Shops that trim formed sheet parts need a six-axis robot arm that cuts with a fibre laser. It must hold its nozzle square to curved panels lying on a table. People load that table from both sides with trolleys, so the floor around it has to stay open. Panels spring out of shape, and the cut must not suffer when the sheet lies higher or lower than taught. The air carries metal dust and spatter, and the parts are wiped down wet.

The customer supplies a concrete slab, a 1.5 kW laser with QBH fibre, a control cabinet and 400 V three-phase power. The arm must end in a standard tool face, so that other tools can be fitted later.

The maker is a machine builder with its own machining shop. Its boring head stops at 100 mm diameter, and no tool for a single piece may cost more than €15,000.

| Need | Target or limit |
|---|---|
| Yearly volume | 300 |
| Reach to the wrist centre | 1,853 mm |
| Payload | 25 kg, centred up to 100 mm beyond the tool face |
| Turn about the vertical | at least 300° |
| Speed | first two axes 180°/s, last three 360°/s |
| Sheet height error followed while cutting | ±12 mm |
| Repeatability at the nozzle | ±0.1 mm |
| Open floor width for table and loading | at least 3.5 m |
| Overall height when parked | at most 3.1 m |
| Mass | arm 250 kg (site hoist); everything 2,000 kg |
| Protection of the arm | IP65 |
| Tool face | ISO 9409-1-50-4-M6 |
| Works cost, without laser and cabinet | €40,000 |

---

**What the brief loads**

The worst static case is the arm stretched level with 25 kg (245 N) centred 100 mm beyond the tool face. I estimate the links at 40 kg (upper arm), 27 kg (elbow), 17 kg (forearm) and 3 kg (wrist). The cutting head with its slide and mounts is only about 6 kg.

**Keeping the floor open**

1. *Hang the arm.* A pedestal beside the table blocks one loading side and reaches across from one edge only. Hung over the middle, the same 1,853 mm serves both loading sides.

2. *Two beams, not one.* At its 3,060 N m peak the shoulder twists the beam. One 220 x 6 square tube would turn 0.7 mrad at mid-span (1,530 N m x 2.15 m / (80 GPa x 5.9e-5 m⁴)), or 1.3 mm at a nozzle 1.9 m below. Two tubes joined by rungs and a welded pad at least halve that. They sag 0.23 mm under 235 kg. The gap between them also lets the J1 motor lift out.

3. *Portal.* Four 2,500 mm columns of the same tube stand on 20 mm sole plates. Its tubes and plates are S235, sawn or cut and mostly welded, which needs no special tools. Frames and ladder bolt together with M16.

**Getting six axes into a slim arm**

4. *Links.* The shoulder is offset 75 mm, the upper arm is 905 mm, the elbow offset 120 mm and the forearm 865 mm. Reach is 75 + 905 + √(120² + 865²) = 1,853 mm.

5. *J1 motor inside the base.* The arm's 340 mm hub fills the 344 mm fork. A 191 mm motor standing on the turret behind it would block the arm's backward swing. So the motor sits in the base and drives a hollow reducer through spur gears.

6. *J1 to J3 use bought cycloidal reducers.* Their own angular bearings carry the next link, at J2 with a ball bearing on the far side. J2's motor lies on its axis; J1 and J3 are driven from the side, so cables can pass through the middle.

7. *Wrist motors in the forearm.* A 114 mm motor at the wrist would stand far out of a 76 mm wide housing. Two shafts run forward to hypoid pairs in the fork's cheeks. A 45:1 hypoid does in one mesh what bevels would need several stages for. J6 continues through a mitre pair.

8. *Thrust bearings close behind the wrist pinions.* Peak thrust at J5 is 120 N m / 27.6 mm = 4.4 kN. Four 10 x 26 x 8 angular bearings take it, two for each direction, 70 mm from the ring's axis. Aluminium outgrows steel there by 0.8 µm/K, about 0.01 mm/K at the nozzle. Bearings at the shaft's tail would make that 0.03 mm/K.

**Torque, axis by axis** (rated / peak, the lesser of motor and gearing)

- J1: 980 / 2,450 N m. No gravity load; the peak accelerates an estimated 190 kg m² at 13 rad/s².
- J2: 1,225 / 3,060 N m. Need: 245 N x 1.98 m = 485, plus about 690 for the links, so 1,175 N m. The margin is only 4%.
- J3: 449 / 1,213 N m. Need: 263 + about 114 = 377 N m.
- J4: 85 / 190 N m. Need: 50 N m with the wrist bent.
- J5: 55 / 120 N m. Need: 245 N x 0.2 m = 49, plus 1 for the wrist.
- J6: 38 / 70 N m. Need: none at rest, as the payload is centred. An off-centre load would also burden J5 through the mitre pair.

**Following a sprung sheet**

9. *A small slide carries the head.* Correcting height with the whole arm means accelerating more than 85 kg of links. A ball-screw slide moves only head, bracket and carriage, ±15 mm at 250 mm/s (3,000 rpm on a 5 mm lead). A capacitive sensor at the nozzle reads the gap.

**Making 300 a year**

- Turret, upper arm, elbow, forearm, fork, wrist housing, J1 gear case and domed covers: sand-cast A356, walls mostly 4 to 8 mm, 2 to 3 mm of stock on the large machined faces. Die-casting tools exceed the tool limit, and billets this size would be mostly chips.
- Base: sand-cast ductile iron. It does not move, so its weight costs no torque. The J2 motor sleeve is cast in the same iron and turned.
- Seats above 100 mm in base, gear case, turret, upper arm and elbow: milled, then ground to size in one holding per axis, since the boring head cannot reach them.
- Spur gears: 16MnCr5, hobbed, case hardened and ground.
- Shafts, spindles and tool flange: turned 42CrMo4 with ground seats. The cross shaft is case-hardened 16MnCr5.
- Cable tubes, J2 trunnion and J6 retainer: turned C45.
- J4 drive housing, J4 nose, thrust sleeves, motor plate and head mounts: 6061-T6, milled or turned.
- Keepers, service lid and connector panel: laser-cut S235. Forearm hatches: laser-cut 5052. Mesh and axle shims: laser-cut spring steel. Gaskets: die-cut nitrile.
- Bought: motors, reducers, hypoid and mitre gears, bearings, seals, slide, cutting head and connectors. To hold the €40,000, one type of 60-frame motor serves J4, J5, J6 and the slide: 1,200 alike a year. The conduit manifold must be ordered to drawing.

**Cables and hoses**

Each motor has a power lead and an encoder lead. Those of J2 to J6 run, as far as each has to go, through the J1 tube, the J2 trunnion, the J3 tube and the J4 spindle, and are clamped between joints. Fibre, water, gas and the slide's wires hang outside in a conduit, so the fibre need not pass through the joints' narrow tubes.

**Assembly**

1. Weld frames and ladder; face the pad after stress relief; anchor and bolt up, with flange sealant between pad and mounting plate.
2. Build the base with gear case, motor and reducer; add turret and harness; grease J1 and close base and turret.
3. Add upper arm, J2 sleeve and trunnion, then the elbow with J3 and J4.
4. Build fork and wrist on the bench; join them to the forearm; shim the J5 bearings and both hypoid meshes from outside.
5. Plug and clamp the rest of the harness, grease the other axes, close the remaining covers.
6. Coat the base's mounting face with flange sealant and hoist the arm under the portal; fit slide, head and conduit; set the axes at their witness marks.

For service, the wrist motors unplug behind two forearm hatches, and the J4 motor and pinion come off on one housing.

**Check against the brief**

- Volume, 300: to be tested in production; sand patterns and standard stock suit it.
- Reach: met, 1,853 mm. The columns' inner faces stand 2,040 mm from the middle, and the fork's rounded end needs 1,853 + 51 = 1,904 mm. Stretched out level with the nozzle down, the head would need about 2,220 mm, so the controller must bar that pose towards the columns. It would put the nozzle 1.68 m above the floor. With the nozzle at 0.8 m the wrist is 883 mm below the shoulder, and the head needs only 75 + √(1,778² - 883²) + 367 = 1,985 mm.
- Payload: to be tested. By estimate every axis holds it, but J2 has only 4% to spare and the links are still to be weighed.
- Turn: met by the joint, 340° against at least 300°, with the arm drawn in to pass the columns. How the outer conduit follows over the whole turn is to be tested.
- Speed: to be tested under load. The drives are geared for 205°/s on J1 and J2, 415°/s or more on J4 to J6. With one axis moving at a time, the fastest motor turns 4,940 of its 5,000 rpm. J6's motor also has to make up for J5's turning, so those two cannot always run at top speed together; at 360°/s each they can. Lifting the full payload at full stretch at 180°/s takes 1,175 N m x 3.14 rad/s / 0.85 = 4.3 kW, more than J2's 3 kW motor gives for long. Its mean load over a working cycle must be worked out; if too high, J2 needs a larger motor.
- Height error: met in travel, ±15 mm for ±12 mm; how closely the slide follows while cutting is to be tested.
- Repeatability: to be tested. Spur backlash of 0.16 mm gives J1 about 0.1 mm of free play at full stretch, and gravity does not take it up. The spur pairs of J4, J5 and J6 can add 0.08 to 0.09 mm each at the nozzle. Together that is more than ±0.1 mm allows if nothing takes it up. The 0.01 mm in J5's hypoid mesh gives another 0.14 mm at the nozzle (0.01 mm / 27.6 mm x 382 mm), and the other hypoid and mitre meshes and the three reducers have play too. But repeatability is measured by coming to a point again and again from the same side (ISO 9283). If the teeth rest on the same flanks each time, J5's mesh puts every visit 0.14 mm off, and two visits differ by 0.14 - 0.14 = 0 mm. A trial arm must show that they do, above all on J1, which no weight holds to one side. Where an axis turns back within a cut, the play still shows in the edge. Against that the spur wheels must at least be split and sprung, which the model lacks, and the customer asked how true the edge must be.
- Open floor: met, 3,920 mm between sole plates, where 3,500 mm is asked.
- Height: met, 2,810 of 3,100 mm.
- Mass: met by estimate, 210 of 250 kg and 1,731 of 2,000 kg.
- IP65: to be tested. There are eleven gaskets, and lip seals at the joints. The machined faces between base, mounting plate and beam pad have no gasket, and left dry they could let water through to the J1 motor, so they are bedded in flange sealant. The slide's ball screw lies open to dust and spatter; the bellows it needs isn't in the model yet.
- Tool face: met, with four M6 threads and a 6 mm pin hole on a 50 mm circle and a 31.5 mm recess.
- Nozzle square to the panel: six axes can aim it; whether head and conduit clear the customer's panels must be worked out.
- Cost: not costed. Bought parts and castings must be priced before release, and each pattern held against the €15,000 limit. Sand castings, welded tube, bought gearing and repeated pieces serve it.

Weak spots still open:

- With J2 at 140° the elbow's centre stands 43 mm above the mounting face, so the controller must bar that zone when the arm points along the beams.
- J4 to J6 have no hard stops, so the controller's limits alone must save the leads in J4, and have to be proved. A full-speed run into those of J1 to J3 spoils the stop. J1's would take 190 kg m² x (3.58 rad/s)² / 2 = 1.2 kJ; work out whether it holds, or enlarge it.
- The fibre bends to about R100 in the loop above the head; its supplier must agree, or the loop must grow.
- Cable twist reaches an estimated 490° per metre. Robot cable is commonly rated for 360° at most, so the free length must grow by over a third; flex life is to be tested.

The model that follows can't be released until a trial arm has held your ±0.1 mm.

design.py (build123d, millimetres) builds the pieces and their assembly, and ends with product, the parts list, where each made piece names the folder of its shop programs. Part 1 of 5:

FILE: design.py
"""Six-axis laser cutting robot, 25 kg payload and 1853 mm reach, hung under a welded portal."""

import math
from collections import namedtuple
from functools import cache

from build123d import *


# ---------------------------------------------------------------- axes
# Each link is drawn as on an upright arm: x forward, z up, y along the shoulder and elbow axes.
SHOULDER_X, SHOULDER_Z = 75, 650
UPPER_ARM, ELBOW_OFFSET, FOREARM, FLANGE_X = 905, 120, 865, 100
POSE = {"J1": 0, "J2": 92, "J3": 155, "J4": 0, "J5": 63, "J6": 0}
TRAVEL = {"J1": (-170, 170), "J2": (-100, 140), "J3": (-85, 218), "J4": (-200, 200), "J5": (-145, 145), "J6": (-270, 270)}
OVERRUN = 0.5  # degrees from the controller's limits to the hard stops of J1 to J3
J2_AT, J3_AT, J4_AT, J5_AT = (SHOULDER_X, SHOULDER_Z), (0, UPPER_ARM), (0, ELBOW_OFFSET), (FOREARM, 0)
CENTRE = (0, 0)

# ---------------------------------------------------------------- shop practice
STOCK = 3  # on cast faces that are machined
DRAFT = 1.5
LEAD = 0.5  # lead-in chamfer of bores and spigots
EDGE_BREAK = 0.3  # on pieces too large to tumble: milled round their joint faces, elsewhere dressed by hand before painting
SLIP, WIDE_SLIP = 0.04, 0.12  # a pilot's clearance, taken off the spigot: up to 100 across, and above
TIGHT, PRESS = 0.02, 0.04  # N7 seats of dowels and bearings, and P7 seats of rings that nothing else retains
SNUG, EASY = 0.01, 0.01  # k5 journals of inner rings; G6 seats of outer rings that slide in by hand
PIN_PLAY, PIN_POSITION = 0.02, 0.02  # E7 holes for the free ends of m6 dowels; the zone that the axis of a dowel hole lies in
FLANGE_PLAY = 0.03  # D7 holes for the four dowels in the steel tool flange
CUP = 0.03  # R6 seats of drawn cups in aluminium; their journals are ground to h5
SHIM = 0.5  # nominal; chosen at assembly for backlash or preload
CORD, GLAND_DEPTH, GLAND_WIDTH = 2, 1.5, 2.75  # O-rings are squeezed by a quarter and fill three quarters of their gland
GASKET, GASKET_GAP = 1, 0.8  # as cut, and squeezed by a fifth
RIM = 14  # width of a cover's seat
CLIP_POST_D = 12  # the cast post of a cable clip is slim enough to freeze with the wall that feeds it
PITCH = {3: 0.5, 4: 0.7, 5: 0.8, 6: 1, 8: 1.25, 10: 1.5, 12: 1.75, 16: 2, 20: 2.5}
TAP_DRILL = {3: 2.5, 4: 3.3, 5: 4.2, 6: 5, 8: 6.8, 10: 8.5, 12: 10.2, 16: 14, 20: 17.5}
CLEAR = {3: 3.4, 4: 4.5, 5: 5.5, 6: 6.6, 8: 9, 10: 11, 12: 13.5, 16: 18, 20: 22}
CAP_HEAD = {3: (5.5, 2.5), 4: (7, 3), 5: (8.5, 4), 6: (10, 5), 8: (13, 6), 10: (16, 8), 12: (18, 10), 16: (24, 14), 20: (30, 17)}  # ISO 4762: head, key
WASHER = {10: (10.5, 20, 2), 12: (13, 24, 2.5), 16: (17, 30, 3)}  # ISO 7089
DRILL_POINT, JIG_DRILL_POINT = 140, 118
MARK_D, MARK_DEPTH = 3, 1.5  # witness marks: two dimples that face each other across each joint at its zero


def polar(r, angle, centre=CENTRE):
    return (centre[0] + r * math.cos(math.radians(angle)), centre[1] + r * math.sin(math.radians(angle)))


def circle(d, angles, centre=CENTRE, first=0):
    """Places on a bolt circle: so many, evenly spaced, or at the angles listed."""
    angles = [360 * k / angles for k in range(angles)] if isinstance(angles, int) else angles
    return tuple(polar(d / 2, first + angle, centre) for angle in angles)


def grid(firsts, seconds):
    return [(a, b) for a in firsts for b in seconds]


def both(value):
    return (-value, value)


def disc(d, centre=CENTRE):
    return [(*centre, d / 2)]


def oblong(a0, a1, b0, b1, r):
    return [(a1 - r, b0 + r, r), (a1 - r, b1 - r, r), (a0 + r, b1 - r, r), (a0 + r, b0 + r, r)]


def grown(discs, by):
    return [(a, b, r + by) for a, b, r in discs]


def crowned(a0, a1, b0, b1, r):
    """An oblong whose long sides fall away from a = 0, as a pattern does from its parting."""
    fall = math.tan(math.radians(DRAFT))
    places = (a1 - r, 0, a0 + r)
    return [(a, b1 - r - fall * abs(a), r) for a in places] + [(a, b0 + r + fall * abs(a), r) for a in places[::-1]]


def stepped(start, outside, inside=()):
    """The section (radius, z) of a turned piece, from steps (diameter, end) or (diameter, diameter, end)."""
    def side(steps):
        begins = [start] + [step[-1] for step in steps]
        return [p for z, step in zip(begins, steps) for p in ((step[0] / 2, z), (step[-2] / 2, step[-1]))]
    return list(dict.fromkeys(side(outside) + side(inside or [(0, outside[-1][-1])])[::-1]))


# ---------------------------------------------------------------- portal
TUBE, TUBE_WALL, TUBE_R = 220, 6, 14
RUNG, COLUMN, SPAN, OVERHANG = 320, 2500, 4080, 30
TUBE_X, COLUMN_Y, BEAM = (RUNG + TUBE) / 2, (SPAN + TUBE) / 2, SPAN + 2 * (TUBE + OVERHANG)
TIE_Z, RUNGS_Y = 1670, (-2150, -1300, -560, 560, 1300, 2150)
SOLE, SOLE_T = oblong(*both(440), *both(190), 8), 20
CAP, PLATE_T = oblong(*both(450), *both(160), 8), 35
MOUNT = oblong(*both(265), *both(440), 8)
PLATE_STOCK = 5  # the mounting plate is faced on both sides, and the pad on its underside after welding
ANCHORS = grid((-410, -200, 0, 200, 410), both(155))
CAP_BOLTS = grid(both(415), (-115, 0, 115))
MOUNT_BOLTS = grid((-215, 0, 215), both(340))
MOUNT_Z = SOLE_T + COLUMN  # the face that the robot hangs from
BEAM_Z = MOUNT_Z + 2 * PLATE_T
PAD_WINDOW, MOUNT_WINDOW = oblong(*both(132), *both(85), 20), oblong(-165, 132, *both(85), 20)  # the J1 motor lifts out between the beams
LID, LID_T = grown(PAD_WINDOW, RIM), 3
HANGER_Y, HANGER_Z, HANGER_PITCH = 220, -60, 64  # conduit hanger on the rear beam

# ---------------------------------------------------------------- motors, reducers, gears and bearings
Motor = namedtuple("Motor", "frame corner length flange pilot pilot_h pcd screw shaft shoulder tip key end_screw")
MOTOR_130 = Motor(130, 162, 191, 12, 110, 5, 145, 8, 22, 23, 42.5, 6, 8)
MOTOR_100 = Motor(100, 130, 163, 10, 80, 3, 115, 6, 16, 21, 35.5, 5, 6)
MOTOR_60 = Motor(60, 79, 114, 6, 50, 3, 70, 4, 10, 12, 23.5, 3, 4)
KEY_RISE = {3: 1.2, 4: 1.5, 5: 2, 6: 2.5}  # DIN 6885: how far the key stands over its shaft
BIG_WASHER = {4: (12, 1), 6: (18, 1.6), 8: (24, 2)}  # ISO 7093

# z = 0 is the seat of the case's flange; the carrier's face is at z = height, and the grease that has passed the discs comes out in its recess
Reducer = namedtuple("Reducer", "d flange pilot back body carrier height bore recess case_screw case_holes carrier_screw carrier_holes")
J1_REDUCER = Reducer(250, 20, 199, 22, 210, 176, 48, 62, 120, 10, circle(233, 14), 12, circle(142, 8, first=22.5))
J2_REDUCER = Reducer(212, 16, 176, 56, 176, 156, 20, 40, 110, 8, circle(196, 16), 10, circle(138, [90 * k + a for k in range(4) for a in (-20, 0, 20)]))
J3_REDUCER = Reducer(200, 16, 166, 20, 166, 140, 38, 42, 94, 8, circle(184, 12), 10, circle(114, 8, first=22.5))
J1_RATIO, J2_RATIO, J3_RATIO, LIFT_LEAD = 36.75, 145.6, 31, 5

# the ring's teeth; the pinion's starts, lead, pitch radius, addendum and offset; the ring's inner and outer radius; the ends of the pinion's head, from the ring's axis
Hypoid = namedtuple("Hypoid", "teeth starts lead pitch_r addendum offset toe heel head")
J4_HYPOID = Hypoid(40, 2, 8.9, 8.6, 1.3, 22, 38, 52, (-51, -31))
J5_HYPOID = Hypoid(45, 1, 3.85, 6.4, 1, 25, 32, 41, (-37, -20.5))
J6_HYPOID = J5_HYPOID._replace(teeth=48, starts=2, lead=7.9)
J4_RATIO, J5_RATIO, J6_RATIO = (pair.teeth // pair.starts for pair in (J4_HYPOID, J5_HYPOID, J6_HYPOID))

Pair = namedtuple("Pair", "module pinion wheel width")
J1_GEARS, J3_GEARS, J4_GEARS, WRIST_GEARS = Pair(2, 22, 80, 18), Pair(1.5, 22, 80, 13), Pair(1.25, 19, 61, 10), Pair(1.25, 19, 25, 10)
PRESSURE_ANGLE = math.radians(20)
BACKLASH, LAPPED = 0.08, 0.01  # off each spur tooth, ahead of the reduction; in a whole hypoid or mitre mesh, as shimmed
MITRE_MODULE, MITRE_TEETH, MITRE_FACE, MITRE_D, MITRE_FRONT, MITRE_SEAT, MITRE_BORE = 3, 18, 12, 55.5, 20.5, 29.5, 12


def centres(pair):
    return pair.module * (pair.pinion + pair.wheel) / 2


def step_down(pair):
    return pair.wheel / pair.pinion


# the motor's rated N m; ratio and efficiency of the train; what its gearing bears, rated and at peak; speed
TRAINS = {"J1": (10, step_down(J1_GEARS) * J1_RATIO, 0.83, 980, 2450, 205), "J2": (10, J2_RATIO - 1, 0.85, 1225, 3060, 205),
          "J3": (4.8, step_down(J3_GEARS) * J3_RATIO, 0.83, 490, 1225, 260), "J4": (1.9, step_down(J4_GEARS) * J4_RATIO, 0.7, 110, 190, 415),
          "J5": (1.9, step_down(WRIST_GEARS) * J5_RATIO, 0.6, 55, 120, 415), "J6": (1.9, step_down(WRIST_GEARS) * J6_RATIO, 0.65, 38, 70, 880),
          "Lift": (1.9, 1000 * math.tau / LIFT_LEAD, 0.9, 600, 1500, 250)}
OVERLOAD = 2.7  # peak current over rated

Ring = namedtuple("Ring", "bore d width")
J1_BEARING, J1_SEAL = Ring(70, 90, 10), Ring(60, 72, 7)
J2_SEAL, J2_BEARING, TRUNNION_SEAL = Ring(180, 215, 16), Ring(100, 125, 13), Ring(100, 125, 12)
J3_BEARING, TUBE_SEAL = Ring(50, 65, 7), Ring(40, 52, 7)
J4_BEARING, J4_SEAL, J4_NEEDLES, PINION_BEARING = Ring(65, 90, 13), Ring(80, 100, 10), Ring(20, 26, 16), Ring(12, 32, 10)
J5_BEARING, J5_SEAL, SHAFT_NEEDLES = Ring(30, 47, 12), Ring(40, 47, 4), Ring(15, 21, 12)
THRUST_BEARING, THRUST_COUNT, TAIL_BEARING = Ring(10, 26, 8), 4, Ring(12, 28, 8)  # behind a wrist pinion: a matched set, two against two
CROSS_BEARING, CROSS_NEEDLES = Ring(50, 65, 7), Ring(10, 14, 10)
J6_BEARING, J6_SEAL = Ring(35, 60, 10), Ring(42, 55, 7)
PAIR_WIDTH, END_WASHER = 2 * PINION_BEARING.width, Ring(5.3, 15, 3)  # the J4 pinion's two bearings touch, back to back, and are ground for their preload
KEEPER_PCD, KEEPER_ANGLES, KEEPER_BORE, KEEPER_D, KEEPER_EAR, KEEPER_T = 42, (75, 180, 285), 27, 34, 5.5, 5
KEEPER_GAP = 1  # a keeper bears on the outer rings and never reaches its housing; its screws, at 2.5 N m, clamp them with 7.5 kN

# ---------------------------------------------------------------- base
BASE_D, BASE_H, BASE_WALL = 352, 330, 7
FOOT, FOOT_T, FOOT_R = 343, 24, 40
BASE_BOLTS = grid(both(140), both(140))
FOOT_HOLES = grid(both(105), both(158))  # they hold the casting on the mill
# The first pin places the base; the second only turns it, and lies in a slot that points at the first
BASE_PINS, BASE_PIN_D, BASE_PIN_DEPTH, PIN_SLOT_TRAVEL = FOOT_HOLES[:2], 8, 12, 1
PIN_SLOT = [(BASE_PINS[1][0], BASE_PINS[1][1] + y, (BASE_PIN_D + PIN_PLAY) / 2) for y in both(PIN_SLOT_TRAVEL)]
HOIST_SCREWS = grid(both(122), [FOOT_T / 2])  # M12 in two edges of the foot, for the cradle that turns the arm over and lifts it
BOX_X, BOX_Y, BOX_Z = -232, 97, (42, 305)
MARK_PAD, MARK_ANGLES, MARK_Z = oblong(160, 177, -16, 16, 4), (24, 39), (295, 325)
MOTOR_WAY = oblong(-172, -120, -44, 44, 10)
DECK_Z, DECK_TOP, DECK_D = 266, 290, 296
J1_STOP_R, J1_LUG_X, J1_LUG_Y, J1_LUG_FOOT, J1_LUG_Z = 144, 129, 7.8, 24, 316
J1_MOTOR_AT, J1_MOTOR_Z, J1_SEAL_Z, J1_FLOOR, J1_WHEEL_Z = (-centres(J1_GEARS), 0), 212, 214, 232, 236
J1_INLET, J1_OUTLET = circle(140, [40]), circle(110, [180])  # grease goes in under the gears, and out through the turret's floor
J1_WHEEL_SCREWS = circle(90, 6)
PAN = [(0, 0, 89), (-104, 18, 30), (-104, -18, 30)]
PAN_POSITION = 0.04  # the zone for the gear case's dowel holes, which lie far apart
PAN_T, PAN_SCREWS, PAN_DOWELS = 10, circle(274, (20, 70, 120, 240, 290, 340)), circle(274, (95, 265))
WINDOW, PANEL, PANEL_T = oblong(-72, 72, 64, 282, 12), oblong(-86, 86, 50, 296, 10), 5
PANEL_X = BOX_X - GASKET_GAP - PANEL_T
PANEL_SCREWS = grid(both(79), (62, 136, 210, 284)) + grid([0], (57, 289))
POWER_AT, SIGNAL_AT, BATTERY_AT, BOARD_AT, EARTH_AT = (-36, 126), (-36, 235), (36, 234), (36, 128), (-36, 195)
POWER_SCREWS, SIGNAL_SCREWS, BATTERY_SCREWS = grid(both(16), both(51.5)), grid(both(16), both(16)), grid([0], both(42))
BOARD, BOARD_R, BOARD_T, BOARD_HOLES, STANDOFF = (60, 100), 2, 1.6, grid(both(25), both(45)), 10
ENCODER_HEADERS, SIGNAL_HEADER, BATTERY_HEADER = [(12, 13 * (k - 2.5)) for k in range(6)], (-20, 7), (0, 44)

# ---------------------------------------------------------------- turret
TURRET_Z, TURRET_D, TURRET_TOP, TURRET_WALL = 333, 340, 462, 8
TURRET_FLOOR = 366
# The floor carries the whole arm: it tapers from the carrier to a haunch on the drum's wall; radius, z, blend
FLOOR_TOP = [(0, TURRET_FLOOR + STOCK), (98, TURRET_FLOOR + STOCK, 40), (150, 355, 12), (163, 365), (240, 365)]
FORK_Y, CHEEK_Y = 172, 218
# from the middle outward: y; the front corner (x, z, radius); the radius round the shoulder; the rear corner
CHEEK = [(0, 124, 400, 60, 137, -34, 408, 68), (90, 122, 404, 60, 135, -31, 411, 67), (145, 120, 416, 61, 134, -28, 422, 66),
         (185, 119, 439, 61, 133, -23, 445, 66), (CHEEK_Y + STOCK, 116, 479, 61, 129, -15, 484, 65)]
SLOPE_FROM, SLOPE = (110, 459), 50  # the front falls away at the angle of the arm's lowest reach
PAD_Y, PAD_DOWN, PAD, PAD_BACK, PAD_PITCH = 82, 50, (56, 28, 10), 3, 30
PEDESTAL, PEDESTAL_Z, ARM_BACK_X, REAR_PAD_AT = oblong(-170, -138, -7, 57, 4), (380, 505), -102, (25, 253)  # the rear stop, and where the arm's back meets it
EYEBOLTS, EYEBOLT_Z = grid([SHOULDER_X], both(188)), 781
SIDE_COVER = [(116, 484, 58), (*J2_AT, 127), (-15, 488, 62)]
SIDE_COVER_TOP = [(132, 528, 36), (78, 648, 88), (16, 545, 44)]
MOTOR_COVER_Y, CABLE_COVER_Y = 296, 242
CENTRE_COVER, CENTRE_COVER_Z = [(56, -72, 46), (56, 72, 46), (-58, 42, 76), (-58, -42, 76)], 506
CENTRE_COVER_TOP = [(20, -68, 34), (20, 68, 34), (-22, 42, 60), (-22, -42, 60)]
ZERO_BAR, ZERO_BAR_Y, ZERO_BAR_T, ZERO_BAR_SCREWS = oblong(-50, 76, 344, 376, 4), 202, 8, grid((-34, 60), [360])
SLEEVE_Y, TRUNNION_Y, TRAY_Y = 196, -190, 181
SLEEVE_SCREWS, TRUNNION_SCREWS = (201, range(15, 360, 30)), (124, 6)  # bolt circle, and angles or count
J1_TUBE_SCREWS, J3_TUBE_SCREWS = circle(78, 4), circle(58, 4)
TRAY_CLIP, MOTOR_CLIP, CLIP_Y = (51, 535), (51, 485), 198

# ---------------------------------------------------------------- upper arm
# along the arm; from and to in the plane of motion; from and to along the joint axes; corner radius
ARM = [(0, -100, 100, -95, 164, 40), (110, -106, 96, -88, 164, 40), (260, -101, 73, -40, 162, 40), (430, -96, 57, 28, 157, 34),
       (600, -96, 58, 79, 150, 22), (740, -105, 90, 80, 149, 14), (UPPER_ARM, -119, 119, 80, 149, 10)]
ARM_WALL, ARM_RIM_T = 7, 15
HUB_D, HUB_WAIST, HUB_Y = 234, 208, 170
HEAD_D, HEAD_Y, ARM_SEAT_Y, ARM_COVER_Y = 242, 78, 152, 174
ARM_COVER = [(0, 636, 36), (22, 640, 36), (*J3_AT, 119), (-56, 642, 36)]
J2_SEAT_Y, J2_MOTOR_Y, HEAD_FLOOR = 54, 96, 96
J2_PORTS, J2_PORT_BOSS = grid([0], (10, 132)), 22  # grease goes in behind the reducer and out in front of it
STRIKER, STRIKER_X = oblong(*both(100), 192, 246, 12), 84  # a rib that meets both front stop pads
J3_STOP_R, J3_STOP_ANGLE, J3_STOP_Y = 160, 21, 64
BUFFER_D, J3_PIN_D, J3_PIN_Y = 32, 20, (68, 108.5)
J3_PIN_LEAD = OVERRUN + math.degrees((BUFFER_D + J3_PIN_D) / 2 / J3_STOP_R)
J3_PINS = circle(2 * J3_STOP_R, [end + lead for end, lead in zip(TRAVEL["J3"], both(J3_PIN_LEAD))], J3_AT, J3_STOP_ANGLE)
ARM_CLIP = (-37, 720)
FEED_PAD = oblong(40, HEAD_D / 2 + 10, UPPER_ARM - 35, UPPER_ARM + 35, 10)  # leads the melt from the wall to the carrier's seat
ARM_DECK_Y, ARM_OPENINGS = 143, [disc(150, J3_AT), disc(60, (-20, ARM_CLIP[1]))]  # a deck under the cover keeps the arm a closed box

# ---------------------------------------------------------------- elbow
J3_MOTOR_ANGLE, J4_MOTOR_ANGLE, J4_PINION_AT = 135, 196, (71, ELBOW_OFFSET + J4_HYPOID.offset)
J3_MOTOR_AT, J4_MOTOR_AT = polar(centres(J3_GEARS), J3_MOTOR_ANGLE), polar(centres(J4_GEARS), J4_MOTOR_ANGLE, J4_PINION_AT)
ELBOW = [(0, 0, 111), (74, 142, 62), (4, 146, 50), (-54, 54, 84)]
ELBOW_COVER_TOP = [(0, 0, 100), (27, 124, 44), (8, 126, 42), (-54, 54, 74)]
ELBOW_FACE_Y, ELBOW_SIDE_Y, ELBOW_SEAT_Y, ELBOW_COVER_Y, ELBOW_WALL = 75, 56, -124, -218, 7
SCOOP = [(45, -118), (0, -82, 20), (-80, -82, 20), (-118, -118)]
NECK_D, NECK_X, NOSE_SEAT_X, NOSE_X = 146, 170, 176, 195
NECK_FLAT_X, NECK_FLAT_Y = 146, J3_STOP_Y + 2  # the stop pins pass over this flat
J3_SEAT_Y, J3_MOTOR_Y, J3_SEAL_Y, J3_FLOOR, J3_WHEEL_Y, J3_WHEEL_SCREWS = 44, -22, -18, -3, 0, circle(69, 6)
J4_CASE = [(*J4_PINION_AT, 50.5), (13, 166, 11), (-15, 150, 11), (-3, 94, 11), (89, 86, 10)]
J4_CASE_PCD = 91
J4_CASE_SCREWS = [*circle(J4_CASE_PCD, (-30, 15, 60, 105), J4_PINION_AT), (19, 169), (-15, 122), (53, 90), (89, 86)]
J4_CASE_DOWELS = [polar(J4_CASE_PCD / 2, 82, J4_PINION_AT), (71, 88)]
J4_FLOOR, J4_WHEEL_Y, J4_CASE_Y, J4_MOTOR_Y, J4_PAIR_Y = -71, -73, -86, -96, -110
J4_BOSS_Y = J4_PAIR_Y + KEEPER_GAP
RING_ROOM_X, RING_ROOM_R, J4_BEARINGS_X, NOSE_PILOT = 62, 55, (100, 165), 112
J3_INLET, J3_OUTLET = circle(106, [-20]), circle(84, [180], J3_AT)  # grease goes in under the gears, and out through the head of the arm
J4_PORTS = grid((80, 108), [ELBOW_OFFSET])  # grease fill and drain
J4_INLET = circle(64, [-37], J4_PINION_AT)  # grease goes in over the spur gears, and on through the needles to the drain
J4_RING_PCD, J4_RING_PIN, J4_RING_PIN_DEPTH = 55, 5, 8
NOSE_SCREWS, J4_RING_SCREWS, FOREARM_SCREWS = circle(125, 10), circle(J4_RING_PCD, 8), circle(62, 8)
J4_RING_DOWELS = circle(J4_RING_PCD, 4, first=22.5)  # tight in the spindle, and in radial slots of the ring

# ---------------------------------------------------------------- forearm, fork and wrist
FOREARM_X, SPINDLE_X, BULKHEAD_X, PLATE_X, FORK_X = 197, 200, 212, 630, 640
FOREARM_Y = 77
# along the forearm; half width; half height; corner radius
TUBE_ROWS = [(FOREARM_X - STOCK, 62, 62, 59), (208, 63, 62, 56), (240, FOREARM_Y, 63, 32), (270, FOREARM_Y, 63, 30), (PLATE_X + STOCK, FOREARM_Y, 63, 30)]
FORK_ROWS = [(FORK_X - STOCK, FOREARM_Y, 63, 30), (660, 76.7, 62, 29), (692, 76.2, 57, 19.5), (701, 76.1, 56, 16), (725, 75.8, 55, 13), (918, 72.5, 51.3, 4.5)]
FOREARM_WALL = 6
HATCH, HATCH_Y, HATCH_T, HATCH_SINK, HATCH_SCREWS = oblong(325, 480, -32, 32, 16), FOREARM_Y - 7, 6, 9, grid((338, 402.5, 467), both(25))
HATCH_SEAT = [(x, z, r + 0.5) for x, z, r in HATCH]
HATCH_WINDOW = oblong(342, 463, -18, 18, 9)
HATCH_FRAME = 10  # how far the cast frame reaches past the hatch
EQUIPMENT_PAD, EQUIPMENT_SCREWS = oblong(238, 322, -22, 22, 8), grid((250, 305), both(11))
SERVICE_PORTS = {5: [(490, -12), (484, -38), (497, -38)], 8: [(590, -25)]}  # thread: how far along the forearm, and round its corner
FORK_SCREWS, FORK_DOWELS, FORK_SEAT_X = grid(both(12), both(45)), grid(both(28), [53]), 744
SLOT_X, SLOT_Y, FORK_R = 745, 39.5, 50.5
WRIST_COVER, WRIST_SEAT_Y, WRIST_COVER_Y = [(*J5_AT, 50), (719, 34, 15), (719, -34, 15)], 71, 80
WRIST_COVER_SCREWS = [*circle(91, (-60, 0, 60), J5_AT), *grid((722, 780), both(44.5)), *grid([838], both(45))]
# The J5 train lies on the +y side; the J6 train is the same, turned half round the forearm's axis.
SHAFT_AT, WRIST_MOTOR_ANGLE, KEEPER_TURN, SHANK_D, PINION_SHANK = (55.5, -J5_HYPOID.offset), 139, -5, 8, 20
WRIST_MOTOR_AT = polar(centres(WRIST_GEARS), WRIST_MOTOR_ANGLE, SHAFT_AT)
J4_CLOCK, WRIST_CLOCK = J4_MOTOR_ANGLE + 180 / J4_GEARS.wheel, WRIST_MOTOR_ANGLE + 180 / WRIST_GEARS.wheel  # a gap of each wheel faces its motor
# The thrust bearings stand right behind the pinion's needles, so that little of the fork's growth with warmth reaches the mesh; a sleeve clamps them from the keeper
KEEPER_X, CROSS_PIN_X, SHAFT_END_X, JOURNAL_X, NEEDLES_X, CROSS_PIN = 662, 761, 771, 811, 813, 3
SPUR_FLOOR_X, THRUST_X = KEEPER_X + KEEPER_GAP, JOURNAL_X - THRUST_COUNT * THRUST_BEARING.width
SLEEVE_HEAD_D, SLEEVE_HEAD_X, THRUST_SLEEVE_BORE, NUT_PITCH = 32, 677, 21, 0.75
AXLE_Y, AXLE_SEAL_Y, RING_FLOOR_Y, AXLE_END_Y, RING_WEB_Y, RING_BACK_Y, CROSS_NEEDLES_Y = 35, 41, 59.5, 64, 69.5, 70.5, 9
# Rings, axles, mitre gears and flange are joined face to face by four screws and by hardened dowels, which are tight in one piece only
AXLE_PCD, AXLE_PILOT, AXLE_PIN, MITRE_PIN, MITRE_PIN_DEPTH, MITRE_CLOCK = 21, 10, 6, 5, 6, 180 / MITRE_TEETH
GEAR_SLOT_TRAVEL = 0.5  # a ring or mitre gear is centred by its pilot alone, and its dowels lie in radial slots
AXLE_SCREWS, AXLE_DOWELS = circle(AXLE_PCD, 4), circle(AXLE_PCD, 4, first=45)
CROSS_DOWELS, MITRE_DOWELS = AXLE_DOWELS[::2], circle(AXLE_PCD + 1, 2, first=135)  # the cross shaft takes two from its axle, and has two of its own for the gear
SPUR_PORTS, SPUR_PORT_Z, RING_PORTS, RING_PORT_Z, MITRE_PORT = grid([651], both(40)), 61, grid([853], both(RING_FLOOR_Y + 5)), 50.5, (0, -8)  # grease goes in on one face and out on the other
WRIST_Y, WRIST_D, WRIST_NOSE_D, WRIST_X, RETAINER_X, RETAINER_D = 38, 78, 75, 68, 88, 76
J6_BEARING_X, NIP = 66, 0.2  # retainer and flange bear on the roller bearing's rings, and stand this far off housing and spindle
RETAINER_SCREWS = circle(67, 8, first=22.5)
FLANGE_D, FLANGE_RECESS, FLANGE_SCREWS, FLANGE_PIN = 63, 31.5, circle(50, 4, first=45), circle(50, [90])  # ISO 9409-1-50-4-M6

# ---------------------------------------------------------------- strain relief and earthing
SPACER, LOOM_FRAME_T, LOOM_FRAME_SCREWS = 15, 12, grid([0], both(54))
# Screened robot cable: three phases and earth of 2.5, 1.5 or 0.75 mm2 with a brake pair; three pairs for an encoder
LEAD_D = {"power": {"J1": 12, "J2": 12, "J3": 11, "J4": 9, "J5": 9, "J6": 9, "Lift": 9}, "encoder": dict.fromkeys((*TRAVEL, "Lift"), 5)}
EARTH_D, BEND = 3, 3.5  # a lead's bend radius, in diameters
# Where each lead lies in the loom; at the entry frame they spread out, each to a grommet of its own
LANES = {"power": {"J3": (-5, -5.9), "J4": (5.1, -4.9), "J5": (-4.6, 4.2), "J6": (4.6, 4.2)}, "encoder": {"J3": (-10.8, 0), "J4": (10.5, -0.1), "J5": (-2.6, 11), "J6": (2.6, 11)}}
EARTH_LANE, WRIST_LANE, SPREAD, LOOM_TWIST = (8.2, 9.2), (0, 5.5), 1.25, -26
LOOM_Y, J2_LEADS_AT = -8, {"power": (-11, 15), "encoder": (7, 17)}
LOOM_D, J2_LOOM_D, WRIST_LOOM_D, ELBOW_CLIP, FOREARM_CLIP, FOREARM_CLIP_Y = 28, 18, 19, (37, 29.5), (360, -7), -11
# Behind the J3 tube a second frame grips the leads that end in the elbow, so that their twist stops short of plugs and lug
ELBOW_FRAME, ELBOW_FRAME_SCREWS, ELBOW_SPACER = oblong(-20, 42, -22, 14, 5), grid([34], (-14, 6)), 35
ELBOW_FRAME_Y = J3_MOTOR_Y - ELBOW_SPACER
ELBOW_GROMMETS, EARTH_GROMMET = {"power": {"J3": (-11, -1), "J4": (1, -10)}, "encoder": {"J3": (-11, 9), "J4": (10, -10)}}, (15, -2)
WRIST_PLUG_X, WRIST_PLUG_Y, WRIST_PLUG, WRIST_POLES = 440, 28, (20, 16, 28), {"power": 8, "encoder": 0, "earth": -8}  # one behind each hatch
BASE_EARTH, TURRET_EARTH, ARM_EARTH, ELBOW_EARTH, WRIST_EARTH, HEAD_EARTH, EARTH_TAP = (30, -80), (0, 70), (56, UPPER_ARM), (-22, -42), (54, 31), (290, 40), 6

# ---------------------------------------------------------------- height slide and cutting head, from the wrist centre; z runs with the beam
ADAPTER_X, STEM_X, RAIL_X, LIFT_X, CARRIAGE_X, HEAD_X, BEAM_X = 125, 202, 214, 244, 258, 303, 333
STEM_SCREWS, RAIL_SCREWS = circle(34, 4), grid(both(19), (42, 72))
CARRIAGE_SCREWS, HEAD_SCREWS = grid(both(10), (22, 48)), grid(both(19), (6, 58))
BRACKET_Y = 26
SLIDE_PLATE, BRACKET = oblong(-32, 32, -30, 86, 4), oblong(*both(BRACKET_Y), -3, 70, 4)
JUNCTION_SCREWS = grid([208], both(14))
LIFT_TOP, LIFT, NOZZLE_Z = -30, 15, 187
CONDUIT_D, LOOP_D = 34, 40
FIBRE_WAY, FIBRE_GRIP = Pos(130, -70, -10) * Rot(-130, 20, 0), 20  # the fibre runs straight through the manifold


# ================================================================ drawing aids
def spot(axis, level, a, b):
    """The point at that level along X, Y or Z; a and b are its other two coordinates, in order."""
    return Vector({"X": (level, a, b), "Y": (a, level, b), "Z": (a, b, level)}[axis[-1]])


def toward(way):
    return spot(way, -1 if way[0] == "-" else 1, 0, 0)


def seat(way, level, at=CENTRE, turn=0):
    """The place of a piece whose own z points that way."""
    return Plane(spot(way, level, *at), spot(way, 0, *polar(1, turn)), toward(way)).location


def seats(way, level, spots):
    return [seat(way, level, at) for at in spots]


def corners(discs, grow=0):
    """An outline is a band drawn anticlockwise round discs (a, b, radius). For each: centre, radius, and the angles where the band meets and leaves it."""
    pairs = zip(discs, [*discs[1:], discs[0]])
    normals = [math.atan2(q[1] - p[1], q[0] - p[0]) - math.acos((p[2] - q[2]) / math.dist(p[:2], q[:2])) for p, q in pairs]
    return [(d[:2], d[2] + grow, math.degrees(normals[k - 1]), math.degrees(normals[k - 1] + (normals[k] - normals[k - 1]) % math.tau)) for k, d in enumerate(discs)]


def outline(axis, level, discs, grow=0):
    """The sketch of that outline, square to the axis."""
    if len(discs) == 1:
        return Face(Wire.make_circle(discs[0][2] + grow, Plane(seat(axis, level, discs[0][:2]))))
    arcs = [[spot(axis, level, *polar(r, angle, centre)) for angle in (a, (a + b) / 2, b)] for centre, r, a, b in corners(discs, grow)]
    edges = []
    for arc, following in zip(arcs, [*arcs[1:], arcs[0]]):
        edges += [Edge.make_three_point_arc(*arc), Edge.make_line(arc[2], following[0])]
    return Face(Wire(edges))


def prism(axis, start, end, discs, grow=0, draft=0, edge=0):
    """The outline extruded from start to end, leaning in by the draft, its far edge rounded."""
    way = spot(axis, math.copysign(1, end - start), 0, 0)
    solid = Solid.extrude(outline(axis, start, discs, grow), way * abs(end - start))
    if draft:
        walls = [f for f in solid.faces() if abs(f.normal_at().dot(way)) < 0.5]
        solid = solid.draft(walls, Plane(spot(axis, start, 0, 0), z_dir=way), draft)
    return solid.fillet(edge, solid.faces().sort_by(Axis((0, 0, 0), way))[-1].edges()) if edge else solid


def rod(axis, start, end, d, at=CENTRE, **shape):
    return prism(axis, start, end, [(*at, d / 2)], **shape)


def lofted(axis, rows, ruled=False):
    """A body through rows of (level, discs) or (level, discs, grow)."""
    return Solid.make_loft([outline(axis, *row).outer_wire() for row in rows], ruled)


def polygon(axis, level, points):
    """A sketch through points (a, b); a third number rounds that corner."""
    face = Face(Wire.make_polygon([spot(axis, level, *p[:2]) for p in points]))
    for p in points:
        if len(p) > 2:
            face = face.fillet_2d(p[2], [face.vertices().sort_by_distance(spot(axis, level, *p[:2]))[0]])
    return face


def wedge(axis, start, end, points):
    return Solid.extrude(polygon(axis, start, points), spot(axis, end - start, 0, 0))


def spun(points):
    """A section of (radius, z) revolved about z."""
    return Solid.revolve(polygon("Y", 0, points), 360, Axis.Z)


def cut(*bodies):
    add(list(bodies), mode=Mode.SUBTRACT)


def twin(axis, half, discs, **shape):
    """A prism drafted both ways from the parting at level 0."""
    return prism(axis, 0, half, discs, **shape) + prism(axis, 0, -half, discs, **shape)


def flowing(axis, rows, section, count):
    """A smooth body: the rows are spread evenly on curves that never overshoot them, then lofted."""
    rates = [[(v - u) / (b[0] - a[0]) for u, v in zip(a, b)] for a, b in zip(rows, rows[1:])]
    slopes = [rates[0], *([2 * p * q / (p + q) if p * q > 0 else 0 for p, q in zip(a, b)] for a, b in zip(rates, rates[1:])), rates[-1]]
    sections = []
    for i in range(count):
        level = rows[0][0] + (rows[-1][0] - rows[0][0]) * i / (count - 1)
        k = max(k for k, row in enumerate(rows[:-1]) if row[0] <= level)
        h = rows[k + 1][0] - rows[k][0]
        t = (level - rows[k][0]) / h
        row = [(1 + 2 * t) * (1 - t) ** 2 * a + t * (1 - t) ** 2 * h * p + t * t * (3 - 2 * t) * b + t * t * (t - 1) * h * q for a, b, p, q in zip(rows[k], rows[k + 1], slopes[k], slopes[k + 1])]
        sections.append((level, section(*row[1:])))
    return lofted(axis, sections)


def eased(section, size=LEAD):
    """The section with a chamfer on every square outside corner."""
    points = []
    for a, b, c in zip([section[-1], *section], section, [*section[1:], section[0]]):
        before, after = math.dist(a, b), math.dist(b, c)
        turn = ((b[0] - a[0]) * (c[1] - b[1]) - (b[1] - a[1]) * (c[0] - b[0])) / before / after
        if turn > 0.9 and b[0] > 0 and min(before, after) > 1.9 * size:
            points += [tuple(u + (v - u) * size / length for u, v in zip(b, end)) for end, length in ((a, before), (c, after))]
        else:
            points.append(b)
    return points


def turned(section):
    revolve(polygon("Y", 0, eased(section)), Axis.Z)


def plate(axis, start, end, discs):
    extrude(outline(axis, start, discs), amount=end - start, dir=toward(axis))


def pierce(axis, start, end, d, spots):
    cut(*[rod(axis, start, end, d, at) for at in spots])


def rim_screws(discs, pitch):
    """Screws along the middle of a cover's seat: round each corner, and along the straights between."""
    bends, spots = corners(discs, -RIM / 2), []
    for (centre, r, a, b), following in zip(bends, [*bends[1:], bends[0]]):
        count = round(r * math.radians(b - a) / pitch + 0.3) if b - a > 25 else 0
        spots += [polar(r, a + (b - a) * (k + 0.5) / count, centre) for k in range(count)]
        p, q = polar(r, b, centre), polar(following[1], b, following[0])
        count = round(math.dist(p, q) / pitch - 0.2)
        spots += [tuple(u + (v - u) * (k + 0.5) / count for u, v in zip(p, q)) for k in range(count)]
    return [(round(a, 1), round(b, 1)) for a, b in spots]


def shifted(spots, by, side=1):
    return [(a + by[0], side * b + by[1]) for a, b in spots]


def paired(*spots):
    """The places, and the same turned half round the origin."""
    return [*spots, *[(-a, -b) for a, b in spots]]


def motor_holes(motor, at=CENTRE, turn=0):
    return circle(motor.pcd, 4, at, 45 + turn)


# ---------------------------------------------------------------- machined features
# way: the side that the tool comes from; top and floor: levels along that axis.
Feature = namedtuple("Feature", "name kind way top floor size spots")


def outward(way):
    return -1 if way[0] == "-" else 1


def opposite(way):
    return {"+": "-", "-": "+"}[way[0]] + way[1]


def faced(name, way, level, discs, stock=2 * STOCK):
    return Feature(name, "face", way, level + outward(way) * stock, level, discs, [])


def pocket(name, way, top, floor, discs):
    return Feature(name, "pocket", way, top, floor, discs, [])


def bored(name, way, top, floor, d, *spots):
    """An H7 seat with a lead-in."""
    return Feature(name, "bore", way, top, floor, d, spots or [CENTRE])


def sunk(name, way, top, floor, d, spots=(CENTRE,)):
    """A counterbore or a clearance bore, flat at the bottom."""
    return Feature(name, "sink", way, top, floor, d, spots)


def plunged(name, way, top, floor, d, spots):
    """A deep hole that ends in a square shoulder."""
    return Feature(name, "plunge", way, top, floor, d, spots)


def gland(way, top, d, *spots):
    """The step for an O-ring at the mouth of a pilot; spigot and flange close it."""
    return sunk("O-ring gland", way, top, top - outward(way) * GLAND_DEPTH, d + 2 * GLAND_WIDTH, spots or [CENTRE])


def sealed(name, way, top, floor, d, *spots):
    return gland(way, top, d, *spots), bored(name, way, top - outward(way) * GLAND_DEPTH, floor, d, *spots)


def back_faced(name, way, level, depth, d, spots=(CENTRE,)):
    """A seat that looks away from the spindle."""
    return Feature(name, "back", way, level, level - outward(way) * depth, d, spots)


def drilled(name, way, top, floor, d, spots):
    return Feature(name, "drill", way, top, floor, d, spots)


def reamed(name, way, top, floor, d, spots):
    return Feature(name, "ream", way, top, floor, d, spots)


def tapped(name, way, top, depth, m, spots):
    return Feature(name, "tap", way, top, top - outward(way) * depth, m, spots)


def pilot_hole(feature):
    """Diameter and depth of the hole that is drilled first."""
    depth = abs(feature.top - feature.floor)
    if feature.kind == "tap":
        return TAP_DRILL[feature.size], depth + 2 * PITCH[feature.size]
    return (round(feature.size - 0.2, 1), depth + 1) if feature.kind == "ream" else (feature.size, depth)


def tool_bodies(feature, point=DRILL_POINT):
    """What a feature takes away."""
    if feature.kind in ("face", "pocket"):
        return [prism(feature.way, feature.floor, feature.top, feature.size)]
    r, depth = feature.size / 2, abs(feature.top - feature.floor)
    section = [(0, 0), (r + LEAD, 0), (r, -LEAD), (r, -depth)] if feature.kind == "bore" else [(0, 0), (r, 0), (r, -depth)]
    if feature.kind in ("drill", "ream", "tap"):
        d, deep = pilot_hole(feature)
        section += [(d / 2, -depth), (d / 2, -deep)] * (deep > depth) + [(0, -deep - d / 2 / math.tan(math.radians(point / 2)))]
    else:
        section += [(0, -depth)]
    hole = spun(section)
    return [place * hole for place in seats(feature.way, feature.top, feature.spots)]


def machine(features):
    if features:
        cut(*[body for feature in features for body in tool_bodies(feature)])


def aimed(feature, places):
    """The same jig-drilled hole at each of these places, against its z."""
    cut(*[place * body for place in places for body in tool_bodies(feature, JIG_DRILL_POINT)])


MARK = drilled("witness mark", "+Z", 1, -MARK_DEPTH, MARK_D, [CENTRE])


# ================================================================ portal
def break_edges(part, axis):
    """Chamfers the edges of both end faces."""
    ends = part.faces().sort_by(Axis((0, 0, 0), toward(axis)))
    chamfer(ends[0].edges() + ends[-1].edges(), EDGE_BREAK)


def square_tube(axis, length):
    with BuildPart() as tube:
        plate(axis, *both(length / 2), oblong(*both(TUBE / 2), *both(TUBE / 2), TUBE_R))
        cut(prism(axis, *both(length / 2), oblong(*both(TUBE / 2), *both(TUBE / 2), TUBE_R), grow=-TUBE_WALL))
        break_edges(tube, axis)
    return tube.part


def drilled_plate(discs, thickness, d, spots):
    with BuildPart() as part:
        plate("Z", 0, thickness, discs)
        pierce("Z", 0, thickness, d, spots)
    return part.part


def portal_plate(discs, thickness, d, spots, window=None):
    with BuildPart() as part:
        plate("Z", 0, thickness, discs)
        if window:
            cut(prism("Z", 0, thickness, window))
        break_edges(part, "Z")
        pierce("Z", 0, thickness, d, spots)
    return part.part


def make_column():
    return square_tube("Z", COLUMN)


def make_rung():
    return square_tube("X", RUNG)


HANGER_SCREWS = [(HANGER_Y + side, HANGER_Z) for side in both(HANGER_PITCH / 2)]


def make_beam():
    with BuildPart() as beam:
        add(square_tube("Y", BEAM))
        pierce("X", -TUBE / 2, 0, 6, HANGER_SCREWS)
    return beam.part


def make_sole_plate():
    return portal_plate(SOLE, SOLE_T, CLEAR[16], ANCHORS)


def make_cap_plate():
    return portal_plate(CAP, PLATE_T, CLEAR[16], CAP_BOLTS)


LID_SCREWS, LID_TAP = rim_screws(LID, 120), 9


def make_beam_pad():
    with BuildPart() as pad:
        add(portal_plate(MOUNT, PLATE_T, 20, MOUNT_BOLTS, PAD_WINDOW))
        machine([tapped("lid screws", "+Z", PLATE_T, LID_TAP, 5, LID_SCREWS)])
    return pad.part


def make_service_lid():
    return drilled_plate(LID, LID_T, CLEAR[5], LID_SCREWS)


def make_mounting_plate():
    with BuildPart() as part:
        add(portal_plate(MOUNT, PLATE_T, CLEAR[20], MOUNT_BOLTS, MOUNT_WINDOW))
        pierce("Z", 0, PLATE_T, 16, BASE_BOLTS)
        pierce("Z", 0, PLATE_T, BASE_PIN_D - TIGHT, BASE_PINS)
    return part.part


# ================================================================ base
@cache
def base_skin():
    with BuildPart() as skin:
        add(rod("Z", -STOCK, BASE_H + STOCK, BASE_D, draft=1.1))
        add(prism("Z", -STOCK, FOOT_T + 2, oblong(*both(FOOT / 2), *both(FOOT / 2), FOOT_R), draft=DRAFT, edge=3))
        add(prism("Z", *BOX_Z, oblong(BOX_X - 30, -100, *both(BOX_Y), 12), draft=1.1, edge=6))  # connector box
        add([rod("Z", FOOT_T, 292, 24, at, draft=1.1, edge=4) for at in circle(BASE_D - 15, 4, first=45)])  # ribs
        add(prism("Z", -STOCK, BOX_Z[0] + 2, MOTOR_WAY, grow=BASE_WALL + 1, draft=1.1))
        add([Rot(0, 0, angle) * prism("Z", *MARK_Z, MARK_PAD, draft=1.1, edge=2) for angle in MARK_ANGLES])
        split(bisect_by=Plane.YZ.offset(BOX_X - STOCK))
    return skin.part


@cache
def base_room():
    """The cored hollow, with the deck that carries the J1 reducer"""
    r, pilot = BASE_D / 2 - BASE_WALL, J1_REDUCER.pilot / 2 - STOCK
    with BuildPart() as room:
        add(spun([(0, -STOCK), (r, -STOCK), (r - 5, DECK_Z + 12, 4), (DECK_D / 2 + 1, DECK_Z + 12, 4), (DECK_D / 2 - 1, DECK_Z - STOCK), (pilot, DECK_Z - STOCK),
                  (pilot, DECK_TOP + STOCK), (r - 6, DECK_TOP + STOCK, 4), (r - 6, BASE_H + STOCK), (0, BASE_H + STOCK)]))
        add(prism("X", BOX_X - STOCK, BOX_X + 20, WINDOW, grow=-STOCK))
        add(prism("Z", -STOCK, BOX_Z[0] + 20, MOTOR_WAY))
        add(prism("X", -120, BOX_X + 15, oblong(-85, 85, 50, DECK_Z - 4, 10), edge=4))
        add(prism("X", -174, BOX_X + 15, oblong(-83, 83, 240, 297, 10), edge=4))
        side = [(J1_LUG_FOOT, DECK_TOP), (J1_LUG_Y, J1_LUG_Z), (J1_LUG_Y, BASE_H + STOCK)]
        cut(wedge("X", J1_LUG_X, r, [*side, *[(-y, z) for y, z in side[::-1]]]))  # the J1 stop, cast onto deck and wall
    return room.part


BASE_FEATURES = [
    faced("top rim", "+Z", BASE_H, disc(BASE_D)),
    sunk("deck", "+Z", DECK_TOP + 2 * STOCK, DECK_TOP, J1_REDUCER.d + 4),
    *sealed("reducer pilot", "+Z", DECK_TOP, DECK_Z - 4, J1_REDUCER.pilot),
    back_faced("gear case seat", "+Z", DECK_Z, 6, DECK_D + 1),
    tapped("reducer screws", "+Z", DECK_TOP, 18, 10, J1_REDUCER.case_holes),
    tapped("gear case screws", "+Z", DECK_TOP + STOCK, 30, 8, PAN_SCREWS),
    reamed("gear case dowels", "+Z", DECK_TOP + STOCK, DECK_Z - 1, 8 + PIN_PLAY, PAN_DOWELS),
    faced("mounting face", "-Z", 0, oblong(-180, 180, -180, 180, 20)),
    pocket("pin slot", "-Z", 0, BASE_PIN_DEPTH + 1, PIN_SLOT),
    back_faced("bolt seats", "-Z", FOOT_T, 6, 125, circle(490, 4, first=45)),
    drilled("bolt holes", "-Z", 0, FOOT_T + 1, CLEAR[16], BASE_BOLTS),
    faced("panel seat", "-X", BOX_X, oblong(-100, 100, 38, 310, 5)),
    pocket("window", "-X", BOX_X, BOX_X + 17, WINDOW),
    tapped("panel screws", "-X", BOX_X, 10, 5, PANEL_SCREWS),
    *[tapped("hoist screws", way, outward(way) * FOOT / 2, 24, 12, HOIST_SCREWS) for way in ("+Y", "-Y")],
]
BASE_MARKS = [Rot(0, 0, MARK_ANGLES[0]) * seat("+X", 176.5, (0, 319))]


def make_base():
    with BuildPart() as base:
        add(base_skin())
        cut(base_room())
        pierce("Z", -STOCK, FOOT_T + 4, BASE_PIN_D + PIN_PLAY, FOOT_HOLES[:1])
        pierce("Z", -STOCK, FOOT_T + 4, CLEAR[6], FOOT_HOLES[1:])
        machine(BASE_FEATURES)
        aimed(MARK, BASE_MARKS)
    return base.part


@cache
def j1_gear_case_skin():
    """A pan under the deck that holds the grease and carries the J1 motor"""
    with BuildPart() as pan:
        add(prism("Z", DECK_Z + STOCK, DECK_Z - PAN_T - 2, disc(DECK_D - 2), draft=2, edge=3))
        add(prism("Z", DECK_Z - 6, J1_MOTOR_Z - STOCK, [(0, 0, 97), (-150, 49, 19), (-150, -49, 19)], draft=DRAFT, edge=3))
    return pan.part


def j1_gear_case_room():
    return prism("Z", DECK_Z + STOCK, J1_FLOOR + STOCK, PAN, draft=2, edge=3) + rod("Z", J1_FLOOR + 6, J1_MOTOR_Z - STOCK, J1_SEAL.bore - 2, draft=2)

J1_GEAR_CASE_FEATURES = [
    faced("joint face", "+Z", DECK_Z, disc(DECK_D)),
    sunk("floor", "+Z", J1_FLOOR + 6, J1_FLOOR, 169),
    bored("bearing seat", "+Z", J1_FLOOR, J1_FLOOR - J1_BEARING.width, J1_BEARING.d + EASY),
    sunk("relief", "+Z", J1_FLOOR - J1_BEARING.width, J1_FLOOR - J1_BEARING.width - 1, 83),
    bored("seal seat", "+Z", J1_SEAL_Z + J1_SEAL.width, J1_SEAL_Z, J1_SEAL.d),
    sunk("tube way", "+Z", J1_SEAL_Z, J1_MOTOR_Z - 0.5, J1_SEAL.bore + 4),
    reamed("dowels", "+Z", DECK_Z, DECK_Z - 8, 8 - TIGHT, PAN_DOWELS),
    faced("motor face", "-Z", J1_MOTOR_Z, disc(360)),
    *sealed("motor pilot", "-Z", J1_MOTOR_Z, J1_MOTOR_Z + 6, MOTOR_130.pilot, J1_MOTOR_AT),
    sunk("pinion way", "-Z", J1_MOTOR_Z + 6, J1_FLOOR + 5, 52, [J1_MOTOR_AT]),
    sunk("screw seats", "-Z", DECK_Z - PAN_T - 4, DECK_Z - PAN_T, 16, PAN_SCREWS),
    drilled("screw holes", "-Z", DECK_Z - PAN_T, DECK_Z + 1, CLEAR[8], PAN_SCREWS),
    tapped("motor screws", "-Z", J1_MOTOR_Z, 15, 8, motor_holes(MOTOR_130, J1_MOTOR_AT)),
    tapped("grease inlet", "-Z", J1_MOTOR_Z, 26, 8, J1_INLET),
    tapped("loom frame screws", "-Z", J1_MOTOR_Z, 10, 5, LOOM_FRAME_SCREWS),
    tapped("earth screw", "-Z", J1_MOTOR_Z, EARTH_TAP, 4, [BASE_EARTH]),
]


def make_j1_gear_case():
    with BuildPart() as pan:
        add(j1_gear_case_skin())
        cut(j1_gear_case_room())
        machine(J1_GEAR_CASE_FEATURES)
    return pan.part


PANEL_TAPS = [*shifted(POWER_SCREWS, POWER_AT), *shifted(SIGNAL_SCREWS, SIGNAL_AT), *shifted(BATTERY_SCREWS, BATTERY_AT), EARTH_AT]
STANDOFF_HOLE, SIGNAL_HOLE, BATTERY_HOLE = 4.2, 30, 14
POWER_CUTOUT = [(a + POWER_AT[0], b + POWER_AT[1], r) for a, b, r in oblong(*both(17.5), *both(43), 2)]  # for a size 16B bulkhead housing


def make_connector_panel():
    with BuildPart() as panel:
        add(drilled_plate(PANEL, PANEL_T, CLEAR[5], PANEL_SCREWS))
        cut(prism("Z", 0, PANEL_T, POWER_CUTOUT))
        pierce("Z", 0, PANEL_T, SIGNAL_HOLE, [SIGNAL_AT])
        pierce("Z", 0, PANEL_T, BATTERY_HOLE, [BATTERY_AT])
        pierce("Z", 0, PANEL_T, 4, PANEL_TAPS)
        pierce("Z", 0, PANEL_T, STANDOFF_HOLE, shifted(BOARD_HOLES, BOARD_AT))
    return panel.part


def make_backup_board():
    return drilled_plate(oblong(*both(BOARD[0] / 2), *both(BOARD[1] / 2), BOARD_R), BOARD_T, 3.2, BOARD_HOLES)


# ================================================================ turret
SIDE_SCREWS, CENTRE_SCREWS = rim_screws(SIDE_COVER, 105), rim_screws(CENTRE_COVER, 105)
SLOPE_PLANE = Plane(spot("Y", 0, *polar(PAD_DOWN, -SLOPE, SLOPE_FROM)), spot("Y", 0, *polar(1, -SLOPE)), spot("Y", 0, *polar(1, 90 - SLOPE)))
REAR_PAD = Pos(SHOULDER_X, 0, SHOULDER_Z) * Rot(0, TRAVEL["J2"][0] - OVERRUN, 0) * seat("+X", ARM_BACK_X - PAD[2], REAR_PAD_AT)
PADS = [*[SLOPE_PLANE.location * Pos(0, y) for y in both(PAD_Y)], REAR_PAD]
PAD_SCREWS = grid(both(PAD_PITCH / 2), [0])
PAD_TAPS = tapped("pad screws", "+Z", 1, 18, 5, PAD_SCREWS)


def cheek_section(*sizes):
    return [sizes[:3], (*J2_AT, sizes[3]), sizes[4:]]


def turret_body(wall=0):
    """A drum on the J1 axis that flares into the two cheeks."""
    r, bottom = TURRET_D / 2 - wall, TURRET_Z - STOCK + 2 * wall
    drum = spun([(0, bottom), (r, bottom), (r - 8, TURRET_TOP - STOCK - wall, 16 - wall), (0, TURRET_TOP - STOCK - wall)])
    rows = [(y * (1 - 2 * wall / CHEEK[-1][0]), *sizes) for y, *sizes in CHEEK]
    cheek = flowing("Y", rows, lambda *sizes: [(x, z, radius - wall) for x, z, radius in cheek_section(*sizes)], 9)
    return drum + (cheek + cheek.mirror(Plane.XZ))


def fork_gap(wall=0):
    """The room between the cheeks. The drum's roof under it has a wide opening, and is twice as thick as a wall."""
    x, z = SLOPE_FROM[0] - wall / 2, SLOPE_FROM[1] - 2 * wall - 0.5
    low = polar(190, -SLOPE, (x, z))
    gap = wedge("Y", *both(FORK_Y + 1.125 * wall), [(-250, z), (x, z, 14), low, (300, low[1]), (300, 800), (-250, 800)])
    return gap.fillet(9 + wall, [edge for edge in gap.edges() if abs(edge.center().Y) > 100 and -200 < edge.center().X < 220 and edge.center().Z < 500])


@cache
def turret_skin():
    with BuildPart() as skin:
        add(turret_body())
        cut(fork_gap())
        add(prism("Z", TURRET_TOP - 8, TURRET_TOP + STOCK, CENTRE_COVER))
        add(prism("Y", 140, ZERO_BAR_Y + STOCK, ZERO_BAR, grow=3, draft=DRAFT))
        add(prism("Z", *PEDESTAL_Z, PEDESTAL).split(Plane(REAR_PAD), Keep.BOTTOM))
    return skin.part


@cache
def turret_room():
    """The cored hollow: the drum, a tray in each cheek and the ways between them"""
    with BuildPart() as room:
        add(turret_body(TURRET_WALL) & prism("Z", TURRET_Z, 485, disc(700)))
        cut(fork_gap(TURRET_WALL), spun([(0, TURRET_Z), (FLOOR_TOP[-1][0], TURRET_Z), *FLOOR_TOP[::-1]]))
        cut(rod("Z", TURRET_Z, 382, 48, (-J1_STOP_R, 0), draft=3))  # boss for the J1 buffer
        add([prism("Y", side * (CHEEK_Y + STOCK), side * TRAY_Y, SIDE_COVER, grow=-RIM, draft=DRAFT) for side in both(1)])
        cut(rod("Y", FORK_Y, SLEEVE_Y + STOCK, 232, J2_AT), rod("Y", -FORK_Y, TRUNNION_Y - STOCK, 152, J2_AT, draft=8))
        cut(*[rod("Y", side * FORK_Y, side * (CLIP_Y + STOCK), CLIP_POST_D + 1, at, draft=DRAFT) for side, at in ((-1, TRAY_CLIP), (1, MOTOR_CLIP))])
        cut(rod("Y", -FORK_Y, TRUNNION_Y - 10, 34, (SHOULDER_X, EYEBOLT_Z - 17), draft=8))  # boss for the eyebolt
        add(prism("Z", TURRET_TOP - 30, TURRET_TOP + STOCK, CENTRE_COVER, grow=-RIM))
        add(rod("Z", TURRET_Z - STOCK, TURRET_FLOOR + 10, J1_SEAL.bore - 2 * STOCK))
        add(rod("Y", FORK_Y, CHEEK_Y, J2_SEAL.bore - 2 * STOCK, J2_AT))
        add(rod("Y", -FORK_Y, -CHEEK_Y, J2_BEARING.bore - 2 * STOCK, J2_AT))
    return room.part
